We hire out lifting machines to glazing and facade contractors. Panes have outgrown carrying by hand, and cranes cannot reach under scaffolds, so we need a battery-powered, walk-behind vacuum glazing robot on wheels.

1. Volume: 150 a year.
2. Load: 430 kg with the glass at least 500 mm ahead of the front wheels, and 100 kg with it at least 1.5 m ahead.
3. Height: the middle of a 100 kg pane at 2.8 m or more.
4. Under power, with the pane at chest height: lean it back 30 degrees, lay it flat face down, turn it 90 degrees either way in its own plane, and shift it 80 mm sideways without driving.
5. The pane must also swing aside at least 75 degrees each way and stay there. This may be done by hand.
6. Smallest pane: 700 x 700 mm.
7. Ready to travel without a pane, it passes a 950 mm gate, is no longer than 3.0 m and weighs no more than 850 kg.
8. Ground: outdoors, in rain, on rough sites. 100 mm clear under the chassis, and 5 km/h or more when empty.
9. Energy: 24 V, like the rest of our fleet. One charge lasts a 10-hour shift of intermittent work. It recharges within 12 hours from 230 V through an IEC 60309 16 A inlet.
10. Holding: EN 13155 for building sites. No single electrical fault may release a pane. The operator is warned of weak vacuum, even without power, and of overload before the machine tips.
11. One person drives it on foot and can stand beside the opening while setting the glass.
12. Our own workshop must be able to renew wearing parts and cables.
13. Price: no more than EUR 17,000 from the works.

**Design reasoning**

**1. What the glass does to the machine**

The heavy pane sets the forces and the far pane sets the length. With the boom level and in, the glass stands 0.77 m ahead of the front axle. There, 430 kg gives 430 x 0.77 = 331 kg m of tipping moment. With the boom out, 100 kg at 1.97 m gives 197 kg m, plus the boom's own shift.

**2. Reach inside a three-metre machine**

- A fixed boom loses. Glass 1.5 m ahead of the tyres, a 0.2 m tyre radius and 1.8 m back to the end of the tiller make 3.5 m.
- A single extension needs about 0.93 m of stroke. The pads that guide it stand about 1.0 m apart when in, so only 70 mm would be left.
- I therefore nest three square tubes of 100, 80 and 60 mm, with two strokes of 600 mm.

The inner tube has 8 mm walls. At the middle boom's mouth the pane alone gives 430 x 9.81 x 0.82 = 3.5 kN m. Over a section modulus of 22.7 cm3 that is 152 MPa in S355, which yields at 355. The head's weight, jolts and fatigue at the nose's welds come on top, and are still to be worked out.

Acetal pads guide the tubes, six at each mouth and four at each tail. Ribs in slots hold the mouth pads, and shims under the flat ones take up tolerance and wear.

**3. Screws instead of oil**

Hydraulics would need a pump, a tank and valves, and could leak on a facade. Self-locking 24 V screw actuators hold a pane without power, and lift and extensions share one 15 kN rating.

| Axis | Needed | Available |
|---|---|---|
| Lift, each of two | 430 kg at 1.87 m is 7.9 kN m. Boom and head add about 1.6. Over 0.449 m and two rods: 10.6 kN. Estimated peak over the range: 11.2 kN | 15 kN |
| Extensions | 13 kN with the pane swung aside (estimate, to be tested) | 15 kN |
| Tilt | 430 x 9.81 x 0.457 = 1.93 kN m, about 2.05 with the head | 2.7 kN m at most, current-limited. At the forward end of the tilt the linkage gives about 1.7, where no more than 1.2 is needed |
| Rotation | 430 x 9.81 x 0.269 = 1.13 kN m, about 1.18 with the yoke, swung right aside | 1.09 kN m continuous, 1.33 at the current limit |
| Side shift | An estimated 9.5 kN rests on two bars, 203 mm behind the axle and 250 mm apart. Each carries 4.75 kN upright and 7.7 kN lengthwise, together 9.1 kN: 2 x 9.1 x 0.15 = 2.7 kN | 8 kN |
| Drive | 5% rolling drag on 1,160 kg: 570 N x 0.203 m = 115 N m | 164 N m, 450 peak |

The lift's lever falls from about 449 to 292 mm at the top, but the pane's own lever shortens too.

**4. Sideways at the axle, not at the head**

A slide behind the cups would add weight where it tips the machine most. I slide the chassis across its front axle instead. Two hard-chromed 30 mm bars run in four composite bushes. Bosses on the axle carriage meet the bush lugs after 50 mm each way. The tiller is first turned square, so that the rear wheels roll along.

**5. A head that lays glass flat**

An actuator straight onto the head would lose its lever over 141 degrees. It pushes a pair of rockers instead, and two curved links turn the head.

Rotation uses a self-locking strain wave gear motor. A separate 80 x 165 mm crossed roller bearing carries the pane's moment. It is good for 50.9 kN x 62 mm = 3.16 kN m, or 2.9 with the pane's weight across it, more than the 2.7 that the tilt drive can apply. Six pins drive the disc and carry only the turning torque.

**6. Where hands are cheap enough**

The price aim keeps motors off movements that are made without hurry: steering, swing, support legs and cup positions. A sprung 12 mm pin locks the swing every 30 degrees. Cup holders slide on crossbars, and a knob's dog point enters a hole in the bar.

**7. Staying upright**

Ten 25 mm steel plates hang beside the mast and tail. Each is 0.114 m2 x 25 mm x 7,850 kg/m3 = 22 kg, with a hand slot. Together they give about 240 kg m, and the whole machine an estimated 440. Without them the pane would tip it.

Folding legs carry rollers 65 mm above the ground, which catch a sideways lean. When the rear goes light, the steering post drops up to 3 mm and releases an overload switch.

**8. Two circuits for four cups**

Each vacuum circuit has its own pump and reservoir and holds a diagonal pair of 300 mm cups. The cups are rated 110 kg each, so four carry 440 kg. They hold twice that at -0.7 bar, so one pair then just holds the rated pane.

A release valve needs both a board output and a separate relay or key feed. An alarm with its own cell watches both circuits.

**9. Power and lines**

Two 12 V, 50 Ah gel batteries feed a bought 1,500 W transaxle, the actuators and the pumps. Emergency stops open the main contactor, while the vacuum supply stays on. Steel pipes carry the vacuum along the boom, and a drag chain crosses the telescope. Couplings at both ends of the chain let its leads be renewed alone.

**10. Making 150 a year**

This volume and price do not repay casting tools.

- Plates, cheeks and lugs: laser-cut S355, with pin and bush holes finished after welding.
- Booms, mast, rails and yoke: sawn tube, drilled or milled where needed.
- Bosses, wheel hubs and spacers: turned.
- Deck covers, ducts and battery lid: laser-cut DC01 sheet, bent where needed.
- Counterweights: laser-cut S235.
- Joint pins: 42CrMo4, except the S355 boom pivot.
- Chassis and booms: powder coated. Head and yoke: zinc plated.
- Bought: transaxle, wheels, actuators, gear motor, bearings, cups, pumps and electrics, except the logic board.

**11. Assembly and service**

1. Weld, finish the seats, coat, and press in the bushes.
2. Fit batteries, control box and vacuum sets.
3. Fit steering post, rear wheels and tiller.
4. Fit the shift actuator and carriage, push the guide bars in from the left, then add axle, hood and front wheels.
5. Fit the legs and hang the counterweights.
6. Nest the booms on the bench with pads, shims and extension actuators. Pin the boom, then the lift actuators.
7. Fit head, rockers, links, tilt actuator, pipes and yoke.
8. Slide on the deck covers, and glue the pane plate to the boom. Test vacuum, brake, stops and overload.

**12. Check against the brief**

The model does not yet have the changes named below as due before release: it still has four cups, and lacks the room at the hose tees and the locking hole in the yoke's spine for the lower crossbar to close further.

- Volume: met by the choice of processes.
- 430 kg at 500 mm: reach met, 568 mm with the boom level. Rotation with the pane swung right aside exceeds the continuous rating, so it is for short moves only. The middle of 40 mm glass lies 20 mm further out, which makes about 1.27 kN m of the 1.33 at the current limit. This stays open: before release the gear motor's maker must say how long it bears that, or the motor must be stronger. Stability on slopes and under braking is to be tested.
- 100 kg at 1.5 m: reach met, 1.77 m. Stability to be tested.
- Height: met. 1,085 + 2,610 sin 52 + 102 cos 52 = 3.20 m.
- Pane movements: met, with the boom level, for panes up to 1.0 m from front to back when flat. 35 degrees back, 106 forward, 165 each way in plane, 100 mm sideways with the tiller turned square. With the boom in at that height, the lower edge of a longer pane would pass too near the hood as it swings under, and from about 1.2 m would strike it, so it needs the boom higher, or partly out, where less load is allowed. An engraved plate on the boom's right side gives the longest pane for each position, with 40 mm of glass and 50 mm to spare. With the boom in, it is 1.0 m when the pane's middle is 1.2 m up, and 1.5 m when it is 1.5 m up. With one extension right out, it is 1.8 and 2.3 m. In the first case the edge swings 705 mm from the nose pin, and the hood is 774 mm away.
- Swing: met, 90 degrees each way. A tall, wide pane must first be raised to clear the mudguards.
- Smallest pane: missed in practice. The cups close to 600 x 698 mm, which leaves only 1 mm at the upper and lower edges of a 700 mm pane. Before release the hose tees must make room, and the yoke's spine must have a locking hole, for the lower crossbar to close 40 mm further, like the upper one: 658 mm, with 21 mm at each edge. If the tees only moved up the spine, their tails would meet the lower clevis plate, so a new place and new hose runs have to be worked out for them.
- Gate: met, with the legs stowed and the yoke turned so that its crossbars stand upright. The wheels measure 820 mm, the cups about 850 and the loops of their hoses about 910.
- Length: met, about 2.59 m with the boom level.
- Mass: met, 730 kg.
- Ground clearance: met, 125 mm under the chassis. The rollers have only 65 mm with the legs out.
- Speed: met, 6 km/h.
- Rain and rough ground: to be tested.
- 24 V and inlet: met.
- Ten-hour shift: to be tested. 50 Ah allows 5 A on average if drained flat, and 4 A at the 80% that gel batteries bear well. What a shift's driving, lifting and pumping draw must first be added up.
- Recharge: 50 Ah / 8 A = 6.3 h plus the final stage, to be tested.
- EN 13155: missed above 220 kg. Each circuit must hold twice the load there, so with four cups heavier panes need a sling as well. Before release the yoke must carry eight, four to a circuit (2 x 430 / 220 = 3.9), of which the added four come off for small panes, and lift, rotation and stability must be worked out again with their weight.
- Release faults, vacuum alarm and overload warning: provided, to be tested.
- One operator: met, by tiller and radio hand control.
- Workshop repair: met, by screwed mouth pads with shims, pressed-in tail pads and bushes, and parted looms.
- Price: not costed, so EUR 17,000 isn't shown. Bought parts, material and hours must be priced before release. Hand-worked axes, bought drives, shared actuator ratings and untooled steelwork serve it.

design.py (build123d, millimetres) builds the pieces and their assembly, and ends with product, the parts list, where each made piece names the folder of its shop programs. Its other words: bodies: what moves as one, the first standing still; joins: how the copies of a body hold; joints: a tree, each at 0 in the pose drawn; stops: copies that meet at the end of a range; loops: pins that close a linkage; rolls: how it runs on the floor; springs: their two ends; cables: drawn only; order: each copy with the way it comes from, and how far; show: about six seconds of the product at work; along: threaded on before the wire is fixed; carries: the load of its use; yearly: how many are made in a year; spec: the ratings, loads, sizes and flows of such a product; drives: what moves each axis; tools: tool points with their payload. Part 1 of 7:

FILE: design.py
"""Wheeled vacuum glazing robot: 430 kg, two powered extensions, powered yoke rotation.

x runs from the front axle to the rear, z up. Boom sizes are (u, w): along the level, retracted boom from its pivot, and up.
"""
from functools import cache
from math import acos, atan2, cos, degrees, dist, hypot, radians, sin, sqrt, tan

from build123d import *


# ---------------------------------------------------------------- pose and ranges
LIFT, EXT_1, EXT_2, TILT, SWING, STEER = 10, 545, 515, -11, 30, 41
LIFT_RANGE, TILT_RANGE, EXT_STROKE, SHIFT = (-19, 52), (-106, 35), 600, 50
TURN_LIMIT, SWING_LIMIT, STEER_LIMIT, LEG_FOLD = 165, 90, 90, 90

# ---------------------------------------------------------------- wheels
WHEELBASE, TYRE_R, TYRE_W, TREAD_PITCHES = 1220, 203, 165, 36
FRONT_TRACK, REAR_TRACK = 655, 224
WHEEL_PCD, WHEEL_SPIGOT, WHEEL_DISC, WHEEL_WASHER, TYRE_RIBS = 98, 58, 5, 2.5, [(126, 76.6), (174, 81)]  # four M12 on a 98 circle, 58 spigot
RIM_SEAT = [(111, -76), (111, -72), (102, -70), (102, -46), (90, -36), (90, 36), (102, 46), (102, 70), (111, 72), (111, 76)]

# ---------------------------------------------------------------- chassis; tube sections are (w, h, wall), hot-finished ones with their corner radius
SILL_Z, DECK_Z, HALF_WIDTH, TAPER_X, TAPER = 130, 230, 195, 755, 45
RAIL, SPINE, MAST, TAIL, BEAM, BOX_RAIL = (40, 100, 4), (100, 100, 5), (120, 100, 5), (140, 80, 5), (60, 50, 5), 25
FLOOR_T, CAP_T, BULKHEAD_X, BULKHEAD_T = 5, 4, 244, 12
PIVOT, MAST_LEAN, MAST_TOP = (1096, 1085), 15, 45
TAIL_Z, TAIL_END, TAIL_EYE_Z, EYE_T, EYE_HOLE = 573, 1458, 688, 10, 38
LIFT_FOOT, LIFT_Y, BEAM_HALF, LUG_T = (482, 315), 105, 145, 10
COVER_X, COVER_T, COVER_SCREWS = 516, 2, (600, 715)
WEIGHT = [(795, 248, 15), (945, 248, 15), (1009, 488, 150), (1451, 488, 15), (1451, 630, 20), (897, 630, 15)]
WEIGHT_T, WEIGHT_COUNT, WEIGHT_Y, WEIGHT_BARS, WEIGHT_BAR_D, WEIGHT_GRIP = 25, 5, 65, [(955, 495), (1325, 557)], 24, (1130, 602)
SIDE_DUCT, FRONT_DUCT, DUCT_T, DUCT_SCREWS, DUCT_BLOCK = (8, 50, 38, -455, -135), (40, 25, -480, -150), 1.5, (-230, -425), (20, 8)
CABLE_HOLE, GROMMET, TILLER_GROMMET = (-100, 208), (44, 50, 58, 3), (10, 20, 24, 3)  # a grommet's bore, seat, lip and lip thickness
PUMP_Y, TANK_X, PUMP_X, VALVE_X, FOOT_PITCH, FOOT_T = 100, 530, 612, 712, 60, 5  # vacuum sets in the chassis wells
RADIO_AT, RADIO_PITCH = (650, -102), 126
GAUGE_PLATE, GAUGE_X, GAUGE_T, GAUGES = (114, -446, -240), -48, 5, [(84, -272), (84, -330)]  # on the mast's right side
ALARM, ALARM_AT, ALARM_PITCH, ALARM_TAIL, ALARM_TAIL_L = (56, 56, 50), (84, -400), 68, 12, 20  # each circuit's gauge hose runs in and out of it by two tails

# ---------------------------------------------------------------- battery box and control box
BOX_HALF, BOX_END, BOX_Z, BOX_TOP, BOX_T, BOX_BEND, LID_T, LID_SKIRT = 245, 443, 257, 492, 5, 10, 2, 26
LID_PLAY, LID_GAP, GASKET_T, GASKET_W, LID_SLOT = 0.5, 3, 4, 12, (9, 5.5)  # the lid squeezes its soft foam by a quarter; the knobs start in its slots before it is pressed down
CABLE_WAY, VENTS, EARTH_AT = (285, 386, -184, -130), [(y, 460) for y in (-60, -20, 20, 60)], (-170, 474)
LID_KNOB, ISOLATOR_AT, ISOLATOR_PITCH, INLET_AT, INLET_PITCH = (346, 480), (304, 437), 52, (304, 345), 68
ISOLATOR_BODY, ISOLATOR_STUDS, STUD_OUT = (38, 35), (-11, 11), 14  # every heavy lead ends in a crimped lug on an M8 stud
LUG_PALM, LUG_REACH, LUG_BARREL, ANGLED_LUG = (16, 3), 35, 10, (15, 27)  # for 25 mm2; the angled one's offset and height
BATTERY, BATTERY_X, BATTERY_ROD_Y, BATTERY_GAP, BATTERY_POSTS, POST_H, BEARER_T = (165, 197, 175), 347, 35, 12, [(55, -72), (55, 72)], 12, 6
BATTERY_PLAY, RACK_W, PACKER, CLAMP_T = 2, 5, (150, 120, 10), 5  # the play is on each side; foam packers on the bulkhead and the rear wall take it up
CHARGER_AT, CHARGER_SCREWS, CONTACTOR_AT, CONTACTOR_SCREWS = (-202, 334), [(-18, 52), (-18, -14)], (-202, 433), [(0, -15), (0, 15)]  # inside the box's rear wall
CONTACTOR, CONTACTOR_STUDS, STUD_COLLAR = (44, 60, 66), [(11, 52), (-11, 24)], 2  # in and out, on its top: aside, and from the wall
FUSE_AT, FUSE_HOLDER, FUSE_PITCH, FUSE_STUDS, FUSE_FLANGE = (-54, -45), (36, 84, 18), 96, 50.8, 4  # on the batteries' clamp, from its rod, open from above
SIDE_VENTS, TOOTHED_T = [(391, 445), (399, 445)], 0.6
CASE, CASE_BASE, CASE_WALL, CASE_AT = (260, 215, 120), 65, 4, -645
CASE_MOUNTS = [(x, y) for y in (-90, 94) for x in (-45, 45)]
CASE_POSTS = [(x, y) for y in (-97, 97) for x in (-119, 119)]
GLANDS, GLAND_Z, GLAND_BORE, TOP_GLAND_Z, REMOTE_SOCKET = (-70, 0, 70), 36, 36, 20, (70, 80)
BOARD, BOARD_AT, BOSS_H = (140, 74, 1.6), (-42, 50), 8
BOARD_PLUGS = {"supply": (-54, 29), "overload": (-13, 29), "tiller": (17, 29), "radio": (45, 29), "drives": (64, 14), "socket": (64, -10),
               "vacuum 1": (-47, -29), "vacuum 2": (-19, -29), "coil": (12, -29), "tower": (33, -29), "alarm": (54, -29)}
BOARD_HOLES = [(x, y) for y in (-32, 32) for x in (-65, 0, 65)]
DRIVERS, FUSES_AT, MODULE_PITCH = [(x, -32) for x in (-87, -29, 29, 87)], (72, 50), 68

# ---------------------------------------------------------------- axle carriage and hood
GUIDE_X, GUIDE_Z, GUIDE_D, GUIDE_LUG_Y, GUIDE_LUG_T, BAR_BOSS = 203, (175, 425), 30, 146, 20, (44, 10)
CHEEK_Y, CHEEK_T = 226, 10
AXLE_CHEEK = [(236, 135), (236, 470, 10), (30, 455, 150), (-140, 340, 60), (-165, 150, 10), (-30, 150), (-30, 236, 25), (30, 236, 25), (30, 135)]
PAD_Z, PAD_T, PAD_Y, PAD_BOLT_X = 238, 12, 188, 42
TIE_X, TIE_T, INVERTER_AT, INVERTER_PITCH = -130, 6, (-70, 240), (160, 110)
MOTOR_AT, SHIFT_AT, SHIFT_PINS = (10, 345), (140, 268), (-150, 196)  # the actuator's pins stand in front of the guide lugs and bars, open from above and below
HOOD, HOOD_T = [(236, 488), (-115, 470, 210), (-190, 235, 150), (-181, 150)], 2
HOOD_END, HOOD_SCREWS = 222, [(210, 146), (40, 438)]
GUARD_R, GUARD_ARC, GUARD_W = 252, (25, 119), 165

# ---------------------------------------------------------------- steering and tiller
POST_D, POST_FOOT, THRUST_Z, THRUST_H, HEAD_TUBE_TOP, POST_TOP, STUB_D, POST_END_D = 40, 426, 487, 13, 665, 765, 30, 25
THRUST_OD, THRUST_TRACK, THRUST_BALL, THRUST_BALLS = 60, 25, 7.144, 19  # 51108
BELL, POST_SEAT, POST_PLAY, WIPER, NIPPLE_Z = (70, 15.5), 44, 0.08, (48, 4), -10  # the head tube's bell round that bearing, and its wiper
FORK_T, FLANGE_T, AXLE_D, STUB_FILLET = 25, 12, 45, 1.2
STOP_PIN_D, STOP_PIN_Z, STOP_PIN_ENDS, TILLER_CABLE_X = 18, 474, (-27, 55), 46
HUB_BACK, HUB_NOSE, HUB_BARREL, HUB_SEAL_W, HUB_CONES = -53, 35, 84, 8, (-44, 15)  # where the back of each bearing's cone stands, from the wheel's seat
INNER_TAPER, OUTER_TAPER = (35, 72, 18.25, 17, 15), (25, 47, 15, 15, 11.5)  # 30207 and 32005: bore, outside, width, cone, cup; shims set their end play
TILLER = [(25, 701), (166, 701, 130), (233, 969, 140), (345, 1015)]
TILLER_DEPTH, TILLER_W, TILLER_T, TILLER_SCREW_Z, STOP_BUTTON_BACK, TILLER_HEAD_SCREWS = 66, 50, 3, 688, 33, (-14, 14)
SHELF_Z, BRACKET_T, SWITCH_X, SWITCH_SCREW_Z, BRACKET_AT, BRACKET_BOLT_Y = 770, 8, 1204, 808, -278, 32
SWITCH_BODY, SWITCH_PITCH, SWITCH_GLAND, SWITCH_LID = (31, -6, 72, 32), 22, 56, (27, 8, 68, 3)  # width, ends and depth; EN 50047 form B, which trips with its plunger's tip 18 from the screws

# ---------------------------------------------------------------- support legs
LEG, LEG_AT, LEG_DROOP, LEG_L, QUADRANT_T, HINGE_T = (40, 40, 5, 7.5), (415, -235, 182), 10, 388, 6, 8
LOCK_R, LEG_STOP, LEG_BUSH_L, ROLLER_AXLE, ROLLER_BOSS_L = 42, (20, 30, 20), 20, 20, 16
FLAG_AT, FLAG_T, FLAG_SCREW = (3, 16), 5, 11  # the flag stands on a flat of the lock's spindle
ROLLER_D, ROLLER_W, STRAP_T, STRAP_W, STRAP_GAP, STRAP_H = 100, 30, 6, 50, 62, 62

# ---------------------------------------------------------------- booms
BOOM_W, MOUTH = 150, 30
MAIN, MIDDLE, INNER = (100, 100, 5), (80, 80, 5), (60, 60, 8, 12)
MAIN_ENDS, MIDDLE_ENDS, INNER_ENDS = (-990, 95), (-1078, 70), (-1175, 40)
# Side and tail pads are faced to suit the tubes as measured, whose inside beads are removed; a pack of shims under each flat pad takes up its tubes' tolerance and its wear
COLLAR_L, COLLAR_T, COLLAR_PLATE_T, PAD_THICK, PAD_SCREW_W, TAIL_PAD_D, TAIL_PAD_BACK = 56, 5, 8, 4.6, 18, 56, 30
FLAT_PAD, PAD_RIB, PAD_SHIM, RIB_PLAY, FLAT_PAD_SCREWS = (44, 58), (36, 23.6, 4.8), 1, 0.2, [(-9, 0), (9, 0)]  # the rib lies in a slot of the tube, and the screws peg it there
SIDE_PAD, SIDE_RIB = (42, 22), (30, 15.6, 4.8)  # two on each side of a mouth, ribbed and pegged like the flat pads
TAIL_BLOCK_L = 60  # square bar ends the inner tube, so that its tail pads take a swung pane's torque right out to the corners
BOOM_CHEEK = [(75, 150, 15), (-262, 150, 15), (-262, 112, 15), (75, -155, 75)]
PACKER_T, BOOM_CHEEK_T, PIVOT_D, KEEPER_REACH, KEEPER_T = 5, 10, 25, 32, 5
LIFT_PIN, CROSSBAR, CROSSBAR_HALF, GUSSET_T, GUSSET_GAP = (-428, 150), (45, 20), 129, 6, 26
TRAY, TRAY_Y, TRAY_T, TRAY_BAR_U = (-688, -151), (-124, -52), 6, -290
CHAIN, CHAIN_Y, CHAIN_ENDS_U, CHAIN_SHELF_T = (26, 52), -90, (-668, -622), 5
EXT_1_PIN, EXT_2_PIN, EXT_CLOSED, STRAP_U = (-133, 54), (-250, 264), 840, -895
PANE_PLATE, PANE_PLATE_U = (160, 70, 1), -700  # on the main tube's right side
BRACKET = [(-1100, 33, 6), (-954, 33, 19), (-954, 75, 19), (-1050, 75, 8), (-1050, 105), (-992, 205, 20), (-905, 244, 30), (-820, 244, 4), (-820, 286, 4),
           (-935, 286, 40), (-1052, 232, 15), (-1052, 195), (-1100, 112, 8)]
ARM_T, TRUNNION_U, TRUNNION_BOLTS, TRUNNION_PLATE, STUD_D, STUD_L = 12, -848, (-16, 16), (46, 38, 5), 16, 27
STUD_PLAY = 0.8  # at each stud's tip; it takes up the thickness tolerance of the two bracket plates
NOSE_ARM = [(-510, 330, 6), (-510, 395, 10), (-915, 395, 60), (-1175, 268), (-1175, 55), (-1160, 55), (-1062, 244, 40), (-905, 330, 60)]
NOSE_PACKER = [(-1175, 60), (-1160, 60), (-1078, 225), (-1175, 225)]
NOSE_WALL_T, NOSE_Y, NOSE_T, NOSE_PIN, NOSE_FOOT = 15, 69, 10, (-1410, 102), 55
NOSE_ROOT = INNER_ENDS[0] - NOSE_WALL_T
NOSE_CHEEK = [(NOSE_ROOT, 55), (NOSE_ROOT, 260), (-1382, 175, 10), (-1390, 140), (-1390, 82, 19), (-1430, 82, 19), (-1430, 102), (-1455, 102), (-1455, 59, 30)]
BLOCK_T, BLOCK_HALF, BLOCK_BOLT_X, CAP_H, DOWEL, DOWEL_X = 20, 45, 32, 30, (6, 16), 21
TILT_PIN, NOSE_EYE_U, BEACON_AT = (-565, 370), -530, (-843, 78)
HOLDER_AT, HOLDER_SLOPE, HOLDER_L = (40, 160, 35), 48, 150
REMOTE, REMOTE_HEAD, REMOTE_KEYS = (-40, 124, 27, 30), (-78, -28, 34, 40), [(-8 + 20 * k, y) for k in range(6) for y in (-11, 11)]  # ends, half width and height
REMOTE_MAGNET = (32, 6, (30, 0))
LOOM_FOOT, LOOM_HIGH, LOOM_R, COUPLING_L, CLIP_L, MAIN_COUPLINGS = 24, 14, 13, 80, 14, [(-730, 92), (-500, 92)]  # power, then signals
NOSE_LOOM = [((-740, 378), 180), ((-792, 405), 180), ((-900, 378), 180), ((-1075, 307), 205)]  # the two couplings and the two clips on the nose arm, each with its direction

# ---------------------------------------------------------------- rigid vacuum pipes
PIPE_D, PIPE_WALL, PIPE_PITCH, PIPE_R, CLAMP = 10, 1, 20, 30, (30, 36, 10)
MAIN_PIPE, MAIN_PIPE_W, MAIN_CLAMPS = (-645, -120), 122, (-560, -207)
NOSE_PIPE = [(-750, 346), (-915, 346), (-1298, 163), (-1298, 85)]
NOSE_CLAMPS = [(0, 80), (1, 130), (1, 372)]  # which run, and how far along it

# ---------------------------------------------------------------- tilt linkage, head and yoke
CRANK, CRANK_ANGLE, ROCKER_PIN, ROCKER_L, ROCKER_REACH, ROCKER_KINK, LINK_L = 90, 120, (124, 32), 188, 270, 17.5, 212
ROCKER_Y, ROCKER_T, ROCKER_BRIDGE, LINK_T, LINK_W, LINK_BOW = 47, 10, (140, 170, -15, -5), 15, 42, 36
LINK_PIN, LINK_SEAT = 20, 23  # a wrapped bush to ISO 3547
HEAD_Y, HEAD_T, HEAD_HALF, HEAD_COVER, HEAD_COVER_Z, TRUNNION_PLAY = 45, 12, 76, (-26, 14), 46, 0.5
RING_X, RING_T, RING_D, DISC_T, DISC_D, DISC_SINK, DISC_ACCESS = -70, 11, 200, 14, 170, (9, 5.4), 10
SLEW, SLEW_PITCH, SLEW_ROLLER, SLEW_PCD, SLEW_HOLES = (80, 165, 22), 124, 8.8, (97, 148), 10  # bolted crossed roller bearing
GEAR_MOTOR, GEAR_CASE, GEAR_FLANGE_T, GEAR_RIM, GEAR_PCD, GEAR_SCREWS = (88, 159), (135, 40), 32, 2, 186, 12  # diameters, each with its length; the gear's 170 spline lies in the flange
GEAR_SOCKET, GEAR_SOCKET_TURNS = 22, (-14, 14)  # power and signals, under the case
GEAR_SHAFT, DRIVE_PIN, DRIVE_PCD, DRIVE_PINS = 76, (12, 16), 56, 6  # the gear's output flange, whose pins drive the rotor disc
SLEW_FLOAT, DRIVE_PLAY = 1, 0.15  # the bearing's outer ring floats on the gear until its screws are tightened through the disc, last of all; the pins only drive
PLUNGER_THREAD, PLUNGER_PIN, PLUNGER_STROKE = 20, 12, 12
SWING_X, TONGUE, SWING_QUADRANT_T, SWING_LOCK_R, SWING_STEP, CLEVIS_T = -188, (44, 60), 10, 62, 30, (12, 20)
SWING_PIN, SWING_SEAT, BUSH_FLANGE = 25, 28, 1.5
YOKE, YOKE_X, YOKE_L, YOKE_HOLES = (50, 50, 3), -105, 810, (-330, -235, -180, 140, 235, 330)  # the lower sleeve stops short of the tees
SLEEVE, SLEEVE_L, BAR, BAR_L, BAR_Z = (60, 60, 4), 95, (40, 40, 3), 1040, 235
HOLDER, CUP_HOLDER_L, CUP_Y, GUIDE_OD, GUIDE_L, KNOB_BOSS_H, KNOB_STUD = (50, 50, 4), 75, 225, 30, 70, 10, 20
STOP_SCREW_BACK, INDEX_THREAD, INDEX_BOSS_H = 22, (16, 26), 21
DOG, BAR_HOLES, KNOB_TURNS = (7, 6), [s * y for s in (-1, 1) for y in range(150, 451, 75)], (5, 13)  # a holder's knob ends in a dog point that enters a hole in the bar's corner; the turns that free it, and that take it out
STEM_D, STEM_TRAVEL, SPRING_L, CUP_D, CUP_H, CUP_GROOVES = 20, 12, 45, 300, 36, range(25, 101, 15)
SPRING_WIRE, SPRING_COILS, SPRING_FREE = 3, 5, 58
TEE_Z, TEE_X, TEE_SCREW = -105, (11.5, -11.5), (6.5, -13)

# ---------------------------------------------------------------- actuators and pins
ROD_D, ACTUATOR_TUBE, EYE_W, CLEVIS_GAP, MOTOR_OFFSET, ROD_OUT = 30, 44, 26, 27, 62, 24
EYE_PIN, TILT_EYE_PIN, TILT_EYE = 12, 20, (34, 50)  # the tilt rod ends in a wide eye
PIN_SHIM, CLIP_PLAY = 2, 0.25  # shim rings, chosen to suit each welded fork, leave this play to its circlip
CIRCLIPS = {12: (11.5, 1, 3.3, 1.8, 1.7, 3.3), 16: (15.2, 1, 3.7, 2.2, 1.7, 3.3), 20: (19, 1.2, 4, 2.6, 2, 3.6), 25: (23.9, 1.2, 4.4, 3, 2, 4)}  # DIN 471: groove, thickness, lug, back, plier hole, gap
SHIM_RINGS, LEAD_IN = {12: 18, 16: 22, 20: 28, 25: 35}, 0.5  # DIN 988: bore and outside
RUNNING, TIGHT = 0.04, 0.03  # off every shaft that runs in a reamed hole or a bush, and on a seat that is pressed in
CUP_GRIP, GUIDE_SEAT = 0.02, 34  # off the seat of a bearing's cup, and H7 for a wrapped bush to ISO 3547


# ================================================================ sizes that follow from those above
def polar(r, angle, origin=(0, 0)):
    return origin[0] + r * cos(radians(angle)), origin[1] + r * sin(radians(angle))


def bearing_of(a, b):
    return degrees(atan2(b[1] - a[1], b[0] - a[0]))


def circle_of(pcd, count, first=0):
    return [polar(pcd / 2, first + 360 * k / count) for k in range(count)]


def screw_pair(middle, pitch):
    return [(middle[0], middle[1] + s * pitch / 2) for s in (-1, 1)]


def mast_x(z, behind=0):
    """Where a line that runs so far behind the mast's axis crosses the height z."""
    return PIVOT[0] + (z - PIVOT[1]) * tan(radians(MAST_LEAN)) + behind / cos(radians(MAST_LEAN))


def lift_pin(angle):
    return polar(hypot(*LIFT_PIN), bearing_of((0, 0), LIFT_PIN) - angle, PIVOT)


def linkage(tilt):
    """Crank pin, link pin and rod pin about the nose pin, and the rocker's angle."""
    crank = polar(CRANK, CRANK_ANGLE - tilt)
    span = dist(crank, ROCKER_PIN)
    angle = bearing_of(ROCKER_PIN, crank) % 360 - degrees(acos((ROCKER_L**2 + span**2 - LINK_L**2) / (2 * ROCKER_L * span)))
    return crank, polar(ROCKER_L, angle, ROCKER_PIN), polar(ROCKER_REACH, angle - ROCKER_KINK, ROCKER_PIN), angle


TILT_FOOT = (TILT_PIN[0] - NOSE_PIN[0], TILT_PIN[1] - NOSE_PIN[1])
LIFT_SPAN = [dist(LIFT_FOOT, lift_pin(a)) for a in LIFT_RANGE]
TILT_SPAN = [dist(TILT_FOOT, linkage(a)[2]) for a in TILT_RANGE[::-1]]
EXT_SPAN = [EXT_CLOSED, EXT_CLOSED + EXT_STROKE]
SHIFT_SPAN = [SHIFT_PINS[1] - SHIFT_PINS[0] + s for s in (-SHIFT, SHIFT)]
CHASSIS_X, RAIL_Y, RAIL_Z = BULKHEAD_X + BULKHEAD_T, HALF_WIDTH - RAIL[0] / 2, (SILL_Z + DECK_Z) / 2
RAIL_END = TAPER_X - RAIL[0] / 2 * tan(radians(TAPER / 2))
BOX_FLOOR = BOX_Z + FLOOR_T
CHEEK_IN = MAIN[1] / 2 + PACKER_T
CHEEK_OUT = CHEEK_IN + BOOM_CHEEK_T
ARM_IN = MIDDLE[1] / 2
ARM_OUT, NOSE_OUT, ROCKER_OUT, HEAD_OUT = ARM_IN + ARM_T, NOSE_Y + NOSE_T, ROCKER_Y + ROCKER_T, HEAD_Y + HEAD_T
SLANT = tan(radians(MOUTH))
TILLER_Z = TILLER[0][1] - TILLER_DEPTH / 2
GEAR_FACE, GEAR_PILOT, PAD_SLOT = RING_T + GEAR_FLANGE_T, GEAR_CASE[0] + 0.1, [size + 2 * RIB_PLAY for size in PAD_RIB[:2]]
SIDE_SLOT = [size + 2 * RIB_PLAY for size in SIDE_RIB[:2]]
SLEW_X = RING_X - GEAR_FACE
DISC_X = SLEW_X - SLEW[2]
PIVOT_BOSS_L, BOX_BACK = 2 * (CHEEK_IN - BUSH_FLANGE - 0.5), BOX_END - BOX_T
SWING_HALF = TONGUE[1] / 2 + BUSH_FLANGE + 0.25
CLEVIS_Z = (-SWING_HALF - CLEVIS_T[0], SWING_HALF)
LEG_HINGE_Z = (-LEG[1] / 2 - 0.5 - HINGE_T, LEG[1] / 2 + QUADRANT_T + 0.5)
SLEEVE_PLAY = (SLEEVE[0] - 2 * SLEEVE[2] - YOKE[0]) / 2
HOLDER_PLAY = (HOLDER[0] - 2 * HOLDER[2] - BAR[0]) / 2
TRAY_TOP, CHAIN_SHELF_TOP = BOOM_W + MAIN[0] / 2 + CROSSBAR[1] + TRAY_T, NOSE_ARM[0][1] + CHAIN_SHELF_T
WEIGHT_OUT, COVER_END = WEIGHT_Y + WEIGHT_COUNT * WEIGHT_T, mast_x(DECK_Z, -MAST[0] / 2) - 45
DISC_HOLES, GEAR_HOLES = circle_of(SLEW_PCD[0], SLEW_HOLES, 180 / SLEW_HOLES), circle_of(GEAR_PCD, GEAR_SCREWS, 180 / GEAR_SCREWS)
RING_HOLES, DRIVE_HOLES = circle_of(SLEW_PCD[1], SLEW_HOLES), circle_of(DRIVE_PCD, DRIVE_PINS)
PIN_GRIPS = {  # diameter and length under the head
    "Clevis pin": (EYE_PIN, CLEVIS_GAP + 2 * LUG_T), "Cheek pin": (EYE_PIN, 2 * CHEEK_OUT), "Arm pin": (EYE_PIN, 2 * ARM_OUT),
    "Tilt foot pin": (TILT_EYE_PIN, 2 * ARM_OUT), "Tilt rod pin": (TILT_EYE_PIN, 2 * ROCKER_OUT),
    "Link pin": (LINK_PIN, 2 * ROCKER_OUT + 2 * LINK_T + 1), "Rocker pin": (16, 2 * NOSE_OUT), "Leg pin": (16, LEG_HINGE_Z[1] + HINGE_T - LEG_HINGE_Z[0]),
    "Swing pin": (SWING_PIN, CLEVIS_Z[1] + CLEVIS_T[1] - CLEVIS_Z[0]),
}
SEATED_PINS = {  # tight in the plate under the head, so that they turn only in a bush or an eye
    "Clevis pin": LUG_T, "Cheek pin": BOOM_CHEEK_T, "Arm pin": ARM_T, "Tilt foot pin": ARM_T,
    "Tilt rod pin": ROCKER_T, "Rocker pin": NOSE_T, "Leg pin": HINGE_T, "Swing pin": CLEVIS_T[1],
}


# ================================================================ sketches and features; these act on the part that is being built
LOW = (Align.CENTER, Align.CENTER, Align.MIN)
CUT = Mode.SUBTRACT


def rounded_path(points, closed):
    """Lines and arcs through corners (x, y) or (x, y, radius)."""
    spots, runs = [Vector(*p[:2]) for p in points], []
    for k, (p, here) in enumerate(zip(points, spots)):
        if len(p) < 3 or not p[2]:
            runs.append([here])
            continue
        a, b = (spots[k - 1] - here).normalized(), (spots[(k + 1) % len(spots)] - here).normalized()
        half = acos(a.dot(b)) / 2
        runs.append([here + a * (p[2] / tan(half)), here + (a + b).normalized() * (p[2] / sin(half) - p[2]), here + b * (p[2] / tan(half))])
    edges = []
    for k, run in enumerate(runs):
        if len(run) == 3:
            edges.append(Edge.make_three_point_arc(*run))
        following = runs[(k + 1) % len(runs)][0]
        if (closed or k + 1 < len(runs)) and (following - run[-1]).length > 1e-6:
            edges.append(Edge.make_line(run[-1], following))
    return Wire(edges)


def outline(points, plane=Plane.XY):
    """A face inside corners (x, y) or (x, y, radius), looking along the plane's normal."""
    turning = sum(a[0] * b[1] - a[1] * b[0] for a, b in zip(points, points[1:] + points[:1]))
    return plane.location * Face(rounded_path(points if turning > 0 else points[::-1], True))


def oblong(x0, x1, y0, y1, r=0):
    return [(x0, y0, r), (x1, y0, r), (x1, y1, r), (x0, y1, r)]


def centred(w, h, r=0):
    return oblong(-w / 2, w / 2, -h / 2, h / 2, r)


def symmetric(half):
    """An outline from its half on +x."""
    return half + [(-p[0], *p[1:]) for p in half[::-1]]


def beside(points, gap):
    """The open path that runs gap to the left of a path with corner radii."""
    ways = [bearing_of(a, b) for a, b in zip(points, points[1:])]
    out = []
    for p, before, after in zip(points, ways[:1] + ways, ways + ways[-1:]):
        turn = (after - before + 180) % 360 - 180
        spot = polar(gap / cos(radians(turn / 2)), before + turn / 2 + 90, p)
        out.append((*spot, p[2] - (gap if turn > 0 else -gap)) if len(p) > 2 else spot)
    return out


def band(points, thick):
    """The section of a bent sheet about its middle line."""
    return beside(points, thick / 2) + beside(points, -thick / 2)[::-1]


def plate(points, thick, at=0, plane=Plane.XY, mode=Mode.ADD):
    extrude(outline(points, plane.offset(at)), thick, mode=mode)


def turned(profile, plane=Plane.XY, mode=Mode.ADD):
    """A body of revolution about the plane's normal, from its half section (r, z)."""
    revolve(plane.location * outline(profile, Plane.XZ), Axis(plane.origin, plane.z_dir), mode=mode)


def rounds(d, points, z0, z1, plane=Plane.XY, mode=Mode.ADD):
    with Locations(*[plane.location * Pos(x, y, z0) for x, y in points]):
        Cylinder(d / 2, z1 - z0, align=LOW, mode=mode)


def holes(d, points=((0, 0),), z0=-1500, z1=1500, plane=Plane.XY):
    rounds(d, points, z0, z1, plane, CUT)


def blind_holes(d, points, mouth, depth, plane=Plane.XY):
    """Drilled along +z, and ending in the drill's point."""
    for x, y in points:
        turned([(0, mouth - 1), (d / 2, mouth - 1), (d / 2, mouth + depth), (0, mouth + depth + 0.3 * d)], Plane(plane.location * Pos(x, y)), CUT)


def countersinks(d, points, z, down=1):
    """Seats for ISO 10642 screws in the face at z."""
    with Locations(*[Pos(x, y, z) * Rot(90 - 90 * down, 0, 0) for x, y in points]):
        Cone(d / 2, 1.12 * d, 0.62 * d, align=(Align.CENTER, Align.CENTER, Align.MAX), mode=CUT)


def lead_ins(d, points, z0, z1):
    """Chamfers both mouths of a hole that takes a pin or a bush."""
    with Locations(*[Pos(x, y, z) * turn for x, y in points for z, turn in ((z0, FLIP), (z1, Rot()))]):
        Cone(d / 2, d / 2 + LEAD_IN, LEAD_IN, align=(Align.CENTER, Align.CENTER, Align.MAX), mode=CUT)


def corner_radius(section):
    return section[3] if len(section) > 3 else 2 * section[2]


def tube(section, z0, z1, start=0, end=0):
    """A hollow section along z; a mitre moves its end by tan(angle) * x."""
    (w, h, wall), r = section[:3], corner_radius(section)
    plate(centred(w, h, r), z1 - z0 + 2 * w, z0 - w)
    plate(centred(w - 2 * wall, h - 2 * wall, r - wall), z1 - z0 + 2 * w, z0 - w, mode=CUT)
    split(bisect_by=Plane((0, 0, z0), z_dir=(-sin(radians(start)), 0, cos(radians(start)))), keep=Keep.TOP)
    split(bisect_by=Plane((0, 0, z1), z_dir=(-sin(radians(end)), 0, cos(radians(end)))), keep=Keep.BOTTOM)


def sleeve_profile(outer, bore, length, lead=0.5, stock=0):
    r, b = outer / 2, bore / 2
    return [(b + lead, 0), (r - lead, 0), (r, lead), (r, length - lead), (r - lead, length), (b + lead, length), (b - stock, length - lead - stock), (b - stock, lead + stock)]


def eye_outline(half, foot, centre, r):
    """A lifting eye that tapers from its foot to a round top about the height centre."""
    lean = bearing_of((0, centre), (half, foot)) + degrees(acos(r / hypot(half, centre - foot)))
    return [(half, foot), (0, centre + r / sin(radians(lean)), r), (-half, foot)]


def crest(section):
    """From the axis of a square tube to the crown of its corner."""
    return (section[0] / 2 - 2 * section[2]) / cos(radians(45)) + 2 * section[2]


def hexagon(flats):
    return circle_of(flats / cos(radians(30)), 6)


# ================================================================ frames of the links
def side(y):
    """A sketch in x and z, whose thickness runs from y toward -y."""
    return Pos(0, y, 0) * Rot(90, 0, 0)


def across(x):
    """A sketch in y and z, whose thickness runs from x toward +x."""
    return Pos(x, 0, 0) * Plane.YZ.location


def aim(point, way, x_dir=None):
    return Plane(point, x_dir or ((0, 1, 0) if abs(way[0]) > 0.9 else (1, 0, 0)), way).location


def along(a, b, y=0):
    """z runs from a to b, both given in x and z."""
    return Pos(a[0], y, a[1]) * Rot(0, 90 - bearing_of(a, b), 0)


UP, DOWN, LEFT, RIGHT, FRONT, REAR = (0, 0, 1), (0, 0, -1), (0, -1, 0), (0, 1, 0), (-1, 0, 0), (1, 0, 0)
FLIP = Rot(180, 0, 0)
CORNER = Plane((0, 0, 0), UP, (1, -1, 0))  # a clamp knob presses the inner tube into the opposite corner
ON_MAST = Pos(PIVOT[0], 0, PIVOT[1]) * Rot(0, MAST_LEAN, 0)
ON_CASE = ON_MAST * aim((-MAST[0] / 2 - BOX_RAIL, 0, CASE_AT), FRONT, LEFT)
ON_POST = Pos(WHEELBASE, 0, 0) * Rot(0, 0, STEER)
ON_TILLER_END = ON_POST * Pos(TILLER[-1][0], 0, TILLER[-1][1]) * Rot(0, -bearing_of(*TILLER[-2:]), 0)
ON_LEG = Pos(*LEG_AT) * Rot(LEG_DROOP, 0, 0)
ON_ROLLER = ON_LEG * Pos(0, -LEG_L, 0) * Rot(90 - LEG_DROOP, 0, 0)
ON_BOOM = Pos(PIVOT[0], 0, PIVOT[1]) * Rot(0, LIFT, 0)
ON_MIDDLE = ON_BOOM * Pos(-EXT_1, 0, 0)
ON_INNER = ON_MIDDLE * Pos(-EXT_2, 0, 0)
ON_NOSE = ON_INNER * Pos(NOSE_PIN[0], 0, NOSE_PIN[1])
ON_HEAD = ON_NOSE * Rot(0, TILT, 0)
ON_YOKE = ON_HEAD * Pos(SWING_X, 0, 0) * Rot(0, 0, -SWING)
CRANK_AT, LINK_AT, ROD_AT, ROCKER_ANGLE = linkage(TILT)
ON_ROCKER = ON_NOSE * Pos(ROCKER_PIN[0], 0, ROCKER_PIN[1]) * Rot(0, -ROCKER_ANGLE, 0)
ON_LINK = ON_NOSE * Pos(CRANK_AT[0], 0, CRANK_AT[1]) * Rot(0, -bearing_of(CRANK_AT, LINK_AT), 0)
ROCKER_TIP = polar(ROCKER_REACH, -ROCKER_KINK)


# ================================================================ chassis
def back_screws(unit, screws):
    """Where the screws of a unit on the box's rear wall lie, in y and z."""
    return [(unit[0] + y, unit[1] - z) for y, z in screws]


def make_bulkhead():
    with BuildPart() as p:
        plate(symmetric([(BOX_HALF, SILL_Z - FLOOR_T, 10), (BOX_HALF, BOX_TOP)]), BULKHEAD_T)
        holes(GROMMET[1], [CABLE_HOLE])
        holes(12, VENTS)  # let the batteries' gas and the charger's heat out under the hood
        holes(5, [EARTH_AT])  # M5 for the earth lead, in a spot of 20 that is masked from the powder
    return p.part


def make_spine():
    with BuildPart() as p:
        tube(SPINE, CHASSIS_X, mast_x(RAIL_Z, -MAST[0] / 2), end=-MAST_LEAN)
        holes(8, [(0, COVER_X)], plane=Plane.XZ)  # vent
    return p.part


def make_side_rail():
    with BuildPart() as p:
        tube(RAIL, CHASSIS_X, RAIL_END, end=-TAPER / 2)
        holes(4, [(0, x) for x in COVER_SCREWS], plane=Plane.XZ)  # M4 in both walls: one rail serves either side, the lower holes drain it
    return p.part


def make_tail_rail():
    with BuildPart() as p:
        tube(RAIL, 0, (RAIL_Y - MAST[1] / 2) / sin(radians(TAPER)), TAPER / 2, TAPER - 90)
    return p.part


def foot_holes():
    return [(x, s * PUMP_Y + k * FOOT_PITCH / 2) for x in (TANK_X, PUMP_X, VALVE_X) for s in (-1, 1) for k in (-1, 1)]


def make_floor():
    edge, heel = HALF_WIDTH - 12, mast_x(SILL_Z, MAST[0] / 2) - 6
    with BuildPart() as p:
        plate([(CHASSIS_X, -edge), (TAPER_X - 6, -edge), (heel, -38), (heel, 38), (TAPER_X - 6, edge), (CHASSIS_X, edge)], FLOOR_T)
        holes(5, foot_holes())  # M5
        holes(10, [(x, s * (RAIL_Y - 3)) for x in COVER_SCREWS for s in (-1, 1)] + [(mast_x(SILL_Z), 0), (CHASSIS_X + 30, -PUMP_Y), (CHASSIS_X + 30, PUMP_Y)])  # drains
    return p.part


def on_mast(point):
    """A point in x and z, seen along the mast from the boom pivot."""
    return polar(dist(point, PIVOT), bearing_of(PIVOT, point) + MAST_LEAN)


def make_mast():
    with BuildPart() as p:
        tube(MAST, (SILL_Z - PIVOT[1]) / cos(radians(MAST_LEAN)), MAST_TOP, start=MAST_LEAN)
        holes(40.2, plane=Plane.XZ)
        holes(WEIGHT_BAR_D + 0.5, [on_mast(WEIGHT_BARS[0])], plane=Plane.XZ)
        holes(5, [(s * BRACKET_BOLT_Y, BRACKET_AT) for s in (-1, 1)], 0, plane=Plane.YZ)  # M5
    return p.part


def make_mast_cap():
    with BuildPart() as p:
        plate(centred(MAST[0] - 6, MAST[1] - 6, 7), CAP_T)
    return p.part


def make_pivot_boss(stock=0):
    with BuildPart() as p:
        turned(sleeve_profile(40, 28, PIVOT_BOSS_L, stock=stock))
    return p.part


def make_tail_tube():
    with BuildPart() as p:
        tube(TAIL, mast_x(TAIL_Z, MAST[0] / 2), TAIL_END, start=-MAST_LEAN)
        holes(58.2, [(0, WHEELBASE)], plane=Plane.YZ)
        holes(WEIGHT_BAR_D + 0.5, [(TAIL_Z - WEIGHT_BARS[1][1], WEIGHT_BARS[1][0])], plane=Plane.XZ)
    return p.part


def make_head_tube(stock=0):
    """z = 0 bears on the thrust bearing, which the bell below centres and shrouds; a wiper closes the top."""
    top, seat, wiper, bell, foot = HEAD_TUBE_TOP - THRUST_Z - THRUST_H, POST_SEAT / 2, WIPER[0] / 2, BELL[0] / 2, -BELL[1]
    shoulder, washer = TAIL_Z - TAIL[0] / 2 - THRUST_Z - THRUST_H, THRUST_OD / 2 + 0.2
    with BuildPart() as p:
        turned([(washer + 0.8, foot), (bell - 0.5, foot), (bell, foot + 0.5), (bell, shoulder), (29, shoulder), (29, top - 0.5), (28.5, top), (wiper + 0.5, top), (wiper, top - 0.5),
                (wiper, top - WIPER[1]), (seat + 0.5, top - WIPER[1]), (seat - stock, top - WIPER[1] - 0.5 - stock), (seat - stock, 0.5 + stock), (seat + 0.5, 0),
                (washer, 0), (washer, -4), (washer + 0.8, -5)])
        holes(6, [(0, NIPPLE_Z)], 0, plane=Plane.YZ)  # M6 for the grease nipple
    return p.part


def make_tail_eye():
    half, foot = TAIL[1] / 2 + 2, TAIL_Z - TAIL[0] / 2 - 2
    with BuildPart() as p:
        plate([(half, foot, 10), *eye_outline(half, TAIL_Z + TAIL[0] / 2, TAIL_EYE_Z, 33), (-half, foot, 10)], EYE_T)
        holes(EYE_HOLE, [(0, TAIL_EYE_Z)])
    return p.part


def make_steering_stop():
    with BuildPart() as p:
        plate(oblong(WHEELBASE - 45, WHEELBASE - STOP_PIN_D / 2, STOP_PIN_Z - 11, STOP_PIN_Z + 70, 2), BRACKET_T)
    return p.part


def make_weight_bar():
    r, half = WEIGHT_BAR_D / 2, WEIGHT_OUT - 0.5
    with BuildPart() as p:
        turned([(0, -half), (r - 1, -half), (r, 1 - half), (r, half - 1), (r - 1, half), (0, half)])
        holes(10, z0=half - 28)  # M10
        holes(10, z1=28 - half)
    return p.part


def make_weight_spacer(length):
    with BuildPart() as p:
        turned(sleeve_profile(40, WEIGHT_BAR_D + 0.5, length))
    return p.part


def make_mast_spacer():
    return make_weight_spacer(WEIGHT_Y - MAST[1] / 2)


def make_tail_spacer():
    return make_weight_spacer(WEIGHT_Y - TAIL[1] / 2)


def make_counterweight():
    with BuildPart() as p:
        plate(WEIGHT, WEIGHT_T)
        holes(WEIGHT_BAR_D + 0.6, WEIGHT_BARS)
        with BuildSketch(), Locations(WEIGHT_GRIP):
            SlotOverall(156, 30)
        extrude(amount=WEIGHT_T, mode=CUT)
    return p.part


def make_lift_beam():
    with BuildPart() as p:
        tube(BEAM, -BEAM_HALF, BEAM_HALF)
        holes(6, [(0, s * LIFT_Y) for s in (-1, 1)], 0, plane=Plane.XZ)  # vents
    return p.part


def make_beam_cap():
    with BuildPart() as p:
        plate(centred(BEAM[0] - 4, BEAM[1] - 4, 8), CAP_T)
    return p.part


def make_lug(reach, half, r, thick=LUG_T, hole=EYE_PIN):
    """A pin lug about its hole, with its foot at -reach."""
    with BuildPart() as p:
        plate(eye_outline(half, -reach, 0, r), thick)
        holes(hole)
        lead_ins(hole, [(0, 0)], 0, thick)
    return p.part


def make_lift_foot():
    return make_lug(LIFT_FOOT[1] - DECK_Z - BEAM[1], 24, 17)


def make_guide_lug():
    return make_lug(BULKHEAD_X - GUIDE_X, 38, 31, GUIDE_LUG_T, GUIDE_SEAT)


def make_shift_foot():
    return make_lug(BULKHEAD_X - SHIFT_AT[0], 24, 16)


def make_box_bearer():
    with BuildPart() as p:
        plate(oblong(CHASSIS_X, BOX_END - 6, DECK_Z, BOX_Z), BEARER_T)
    return p.part


def make_box_floor():
    corner = BOX_BEND + BOX_T / 2
    with BuildPart() as p:
        plate([(CHASSIS_X, -BOX_HALF), (BOX_END, -BOX_HALF, corner), (BOX_END, BOX_HALF, corner), (CHASSIS_X, BOX_HALF)], FLOOR_T)
        plate(oblong(*CABLE_WAY, 6), FLOOR_T, mode=CUT)
        holes(9, [(BATTERY_X, BATTERY_ROD_Y)])
    return p.part


def make_box_wall():
    y, x, r = BOX_HALF - BOX_T / 2, BOX_END - BOX_T / 2, BOX_BEND
    with BuildPart() as p:
        plate(band([(CHASSIS_X, -y), (x, -y, r), (x, y, r), (CHASSIS_X, y)], BOX_T), BOX_TOP - BOX_FLOOR, BOX_FLOOR)
        holes(5, [LID_KNOB], plane=Plane.XZ)  # M5
        holes(ISOLATOR_BODY[0] + 1, [ISOLATOR_AT], 0, plane=Plane.XZ)
        holes(20, [INLET_AT], 0, plane=Plane.XZ)  # M20 x 1.5 for the mains lead's gland
        holes(4, SIDE_VENTS, 0, plane=Plane.XZ)
        holes(5.5, back_screws(CHARGER_AT, CHARGER_SCREWS) + back_screws(CONTACTOR_AT, CONTACTOR_SCREWS), BOX_BACK - 1, plane=Plane.YZ)
        holes(5, screw_pair(ISOLATOR_AT, ISOLATOR_PITCH), 0, plane=Plane.XZ)  # M5
        holes(5.5, screw_pair(INLET_AT, INLET_PITCH), 0, plane=Plane.XZ)
    return p.part


def make_box_lid():
    x0, x1, y, r = BULKHEAD_X - LID_T - LID_PLAY, BOX_END + LID_T + LID_PLAY, BOX_HALF + LID_T + LID_PLAY, LID_T
    foot, mid = LID_T - LID_SKIRT, LID_T / 2
    skirt = lambda a, b: band([(a + mid, foot), (a + mid, mid, r + mid), (b - mid, mid, r + mid), (b - mid, foot)], LID_T)
    with BuildPart() as p:
        plate(skirt(x0, x1), 2 * (y - r - LID_T), r + LID_T - y, Plane.XZ)
        plate(skirt(-y, y), x1 - x0 - 2 * (r + LID_T), x0 + r + LID_T, Plane.YZ)
        with BuildSketch(Plane.XZ), Locations((LID_KNOB[0], LID_KNOB[1] - BOX_TOP - GASKET_T)):
            SlotOverall(*LID_SLOT, rotation=90)
        extrude(amount=y, both=True, mode=CUT)
    return p.part


def make_lid_gasket():
    x0, x1, y = CHASSIS_X - 3.5, BOX_END - 1.5, BOX_HALF - 1.5
    with BuildPart() as p:
        plate(oblong(x0, x1, -y, y, 4), GASKET_T)
        plate(oblong(x0 + GASKET_W, x1 - GASKET_W, GASKET_W - y, y - GASKET_W, 4), GASKET_T, mode=CUT)
    return p.part


def make_battery_rack():
    """Lies along one side of the two batteries; its fingers reach beside and between them."""
    edge, between, end = BATTERY[0] / 2 + BATTERY_PLAY, BATTERY_GAP / 2 - BATTERY_PLAY, BATTERY_GAP / 2 + BATTERY[1] + BATTERY_PLAY
    with BuildPart() as p:
        plate([(edge + RACK_W, -end - RACK_W), (edge + RACK_W, end - 14), (edge, end - 14), (edge, between), (edge - 20, between), (edge - 20, -between), (edge, -between),
               (edge, -end), (edge - 20, -end), (edge - 20, -end - RACK_W)], FLOOR_T)
    return p.part


def make_battery_packer():
    with BuildPart() as p:
        plate(centred(*PACKER[:2], 10), PACKER[2])
    return p.part


def make_tapped_boss(outer, thread_d, length):
    r = outer / 2
    with BuildPart() as p:
        turned([(0, 0), (r - 0.5, 0), (r, 0.5), (r, length - 0.5), (r - 0.5, length), (0, length)])
        holes(thread_d)
    return p.part


def make_rod_boss():
    return make_tapped_boss(22, 8, 12)  # M8


def make_battery_clamp():
    """It also carries the main fuse."""
    left, near = FUSE_AT[0] - FUSE_HOLDER[0] / 2 - 4, FUSE_AT[1] - FUSE_PITCH / 2 - 10
    with BuildPart() as p:
        plate(oblong(left, 25, near, 55, 6), CLAMP_T)
        holes(9)
        holes(5, screw_pair(FUSE_AT, FUSE_PITCH))  # M5
    return p.part


def radio_screws():
    return [(RADIO_AT[0] + s * RADIO_PITCH / 2, RADIO_AT[1]) for s in (-1, 1)]


def make_deck_cover(way):
    """Covers one well, and slides off sideways; the two meet on the spine"""
    edge, notch = HALF_WIDTH - 10, 70
    half = [(COVER_X, 0.5), (COVER_X, edge, 4), (TAPER_X - 4, edge), (TAPER_X - 4 + edge - notch, notch), (COVER_END, notch, 8), (COVER_END, 0.5)]
    with BuildPart() as p:
        plate([(x, way * y, *r) for x, y, *r in half], COVER_T)
        holes(4.8, [(x, way * RAIL_Y) for x in COVER_SCREWS])
    return p.part


def make_left_deck_cover():
    with BuildPart() as p:
        add(make_deck_cover(-1))
        holes(4.5, radio_screws())
    return p.part


def make_right_deck_cover():
    return make_deck_cover(1)


def make_box_rail():
    with BuildPart() as p:
        plate(centred(BOX_RAIL, BOX_RAIL), 2 * (WEIGHT_Y - 3), 3 - WEIGHT_Y)
        holes(5, [(0, x) for x, _ in CASE_MOUNTS[:2]], 0, plane=Plane.YZ)  # M5, blind, so that no water reaches the case
    return p.part


def make_duct_block():
    with BuildPart() as p:
        plate(centred(DUCT_BLOCK[0], DUCT_BLOCK[0]), DUCT_BLOCK[1])
        holes(5)  # M5
    return p.part


def alarm_tails(middle=(0, 0)):
    return [(middle[0] + a * ALARM_TAIL, middle[1] + b * ALARM_TAIL) for a in (1, -1) for b in (-1, 1)]


def make_gauge_plate():
    edge, foot, top = GAUGE_PLATE
    with BuildPart() as p:
        plate([(MAST[1] / 2, foot), (edge, foot, 12), (edge, top, 12), (MAST[1] / 2, top)], GAUGE_T)
        holes(10.5, GAUGES + alarm_tails(ALARM_AT))
        holes(4, screw_pair(ALARM_AT, ALARM_PITCH))  # M4
    return p.part


def make_duct(width, depth, z0, z1, reach):
    """A channel that stands on y = 0; its screws pass the wall on -x, or both walls."""
    x, y, r = width / 2 + DUCT_T / 2, depth - DUCT_T / 2, 1.5 * DUCT_T
    with BuildPart() as p:
        plate(band([(-x, 0), (-x, y, r), (x, y, r), (x, 0)], DUCT_T), z1 - z0, z0)
        holes(5.5, [(DUCT_BLOCK[0] / 2, z) for z in DUCT_SCREWS], z1=reach, plane=Plane.YZ)
    return p.part

def make_side_duct():
    return make_duct(SIDE_DUCT[1] - SIDE_DUCT[0], *SIDE_DUCT[2:], 0)


def make_front_duct():
    return make_duct(2 * FRONT_DUCT[0], *FRONT_DUCT[1:], 100)


# ---------------------------------------------------------------- bracket of the overload switch
def make_bracket_foot():
    with BuildPart() as p:
        plate(oblong(-42, 42, -52, 52, 6), 6)
        holes(5.5, [(s * BRACKET_BOLT_Y, 0) for s in (-1, 1)])
    return p.part


def make_bracket_stay():
    z0, z1, behind = SHELF_Z + 42, SHELF_Z + 74, MAST[0] / 2 + 6
    with BuildPart() as p:
        plate([(mast_x(z0, behind), z0), (SWITCH_X - BRACKET_T, z0), (SWITCH_X - BRACKET_T, z1), (mast_x(z1, behind), z1)], BRACKET_T)
    return p.part


def make_switch_post():
    with BuildPart() as p:
        plate([(-22, SHELF_Z + BRACKET_T), (22, SHELF_Z + BRACKET_T), (22, 886, 4), (-22, 886, 4)], BRACKET_T)
        holes(4, [(s * SWITCH_PITCH / 2, SWITCH_SCREW_Z) for s in (-1, 1)])  # M4, EN 50047 switch
    return p.part


def make_switch_shelf():
    root = mast_x(SHELF_Z + BRACKET_T, MAST[0] / 2 + 6)
    with BuildPart() as p:
        plate([(root, -24), (WHEELBASE + 36, -24, 8), (WHEELBASE + 36, 24, 8), (root, 24)], BRACKET_T)
        holes(24, [(WHEELBASE, 0)])
    return p.part


# ================================================================ axle carriage and hood
def make_guide_bar():
    """It is pushed through the left cheek and the bushes into the right boss, where a screw draws it home."""
    r, home, end = GUIDE_D / 2 - 0.03, -CHEEK_Y, CHEEK_Y + CHEEK_T - 1  # the radius leaves room for the chrome
    with BuildPart() as p:
        turned([(0, home), (r - 1, home), (r, home + 1), (r, end - 1), (r - 1, end), (0, end)])
        holes(12, z1=home + 34)  # M12
        holes(12, z0=end - 34)  # M12, to pull it out
        holes(8, plane=Plane.XZ)  # a tommy bar holds it while the screw is tightened
    return p.part


def make_bar_boss(stock=0):
    with BuildPart() as p:
        turned(sleeve_profile(BAR_BOSS[0], GUIDE_D, BAR_BOSS[1], stock=stock))
    return p.part


def axle_cheek_features(bar_hole):
    plate(AXLE_CHEEK, CHEEK_T)
    holes(bar_hole, [(GUIDE_X, z) for z in GUIDE_Z])
    holes(6, HOOD_SCREWS)  # M6


def make_left_axle_cheek():
    with BuildPart() as p:
        axle_cheek_features(GUIDE_D)
    return p.part


def make_right_axle_cheek():
    with BuildPart() as p:
        axle_cheek_features(13.5)
        countersinks(12, [(GUIDE_X, z) for z in GUIDE_Z], 0, -1)
    return p.part


def make_axle_pad():
    reach = CHEEK_Y - PAD_Y
    with BuildPart() as p:
        plate([(-62, -reach), (62, -reach), (62, 26, 8), (-62, 26, 8)], PAD_T)
        holes(13.5, [(s * PAD_BOLT_X, 0) for s in (-1, 1)])
    return p.part


def inverter_holes():
    return [(INVERTER_AT[0] + a * INVERTER_PITCH[0] / 2, INVERTER_AT[1] + b * INVERTER_PITCH[1] / 2) for a in (-1, 1) for b in (-1, 1)]


def make_carriage_tie():
    with BuildPart() as p:
        plate(oblong(-CHEEK_Y, CHEEK_Y, INVERTER_AT[1] - 72, INVERTER_AT[1] + 68), TIE_T)
        holes(6, inverter_holes())  # M6
    return p.part


def make_shift_lug():
    return make_lug(CHEEK_Y - SHIFT_PINS[1], 22, 16)


def make_hood():
    half = CHEEK_Y + CHEEK_T + HOOD_T
    with BuildPart() as p:
        plate(band(HOOD, HOOD_T), 2 * half, -half)
    return p.part


def make_hood_side():
    top = beside(HOOD, HOOD_T / 2)
    start = polar(HOOD[0][0] - HOOD_END, bearing_of(top[0], top[1]), top[0])
    with BuildPart() as p:
        plate([start, *top[1:], (-32, SILL_Z), (-32, 236, 30), (32, 236, 30), (32, SILL_Z), (start[0], SILL_Z, 4)], HOOD_T)
        holes(6.6, HOOD_SCREWS)
    return p.part


def make_mudguard():
    """Rolled about the axle; z runs outward from the hood."""
    half = (GUARD_ARC[1] - GUARD_ARC[0]) / 2
    with BuildPart() as p:
        revolve(outline(oblong(GUARD_R - HOOD_T, GUARD_R, 0, GUARD_W), Plane.XZ).rotate(Axis.Z, -half), Axis.Z, 2 * half)
        fillet(p.edges().filter_by(GeomType.LINE).group_by(Axis.Z)[-1], 30)
    return p.part


# ================================================================ steering
def make_steering_post():
    r, seat, stub, end, hub_top = (POST_D - POST_PLAY) / 2, POST_D / 2 + 0.005, (STUB_D - RUNNING) / 2, POST_END_D / 2, TILLER_Z + TILLER_DEPTH
    with BuildPart() as p:
        turned([(0, POST_FOOT), (26.5, POST_FOOT), (27.5, POST_FOOT + 1), (27.5, THRUST_Z - 0.5), (27, THRUST_Z), (seat, THRUST_Z), (seat, THRUST_Z + 5), (r, THRUST_Z + 6),
                (r, TILLER_Z - 1), (r - 1, TILLER_Z), (stub, TILLER_Z), (stub, hub_top - 2.5), (end, hub_top), (end, POST_TOP - 1), (end - 1, POST_TOP), (0, POST_TOP)])
        holes(10, z0=POST_TOP - 28)  # M10
        holes(10.2, [(0, TILLER_SCREW_Z)], plane=Plane.YZ)
        holes(STOP_PIN_D, [(0, STOP_PIN_Z)], plane=Plane.YZ)
    return p.part


def make_stop_pin():
    r, (z0, z1) = STOP_PIN_D / 2 - 0.05, STOP_PIN_ENDS
    with BuildPart() as p:
        turned([(0, z0), (r - 1, z0), (r, z0 + 1), (r, z1 - 1), (r - 1, z1), (0, z1)])
    return p.part
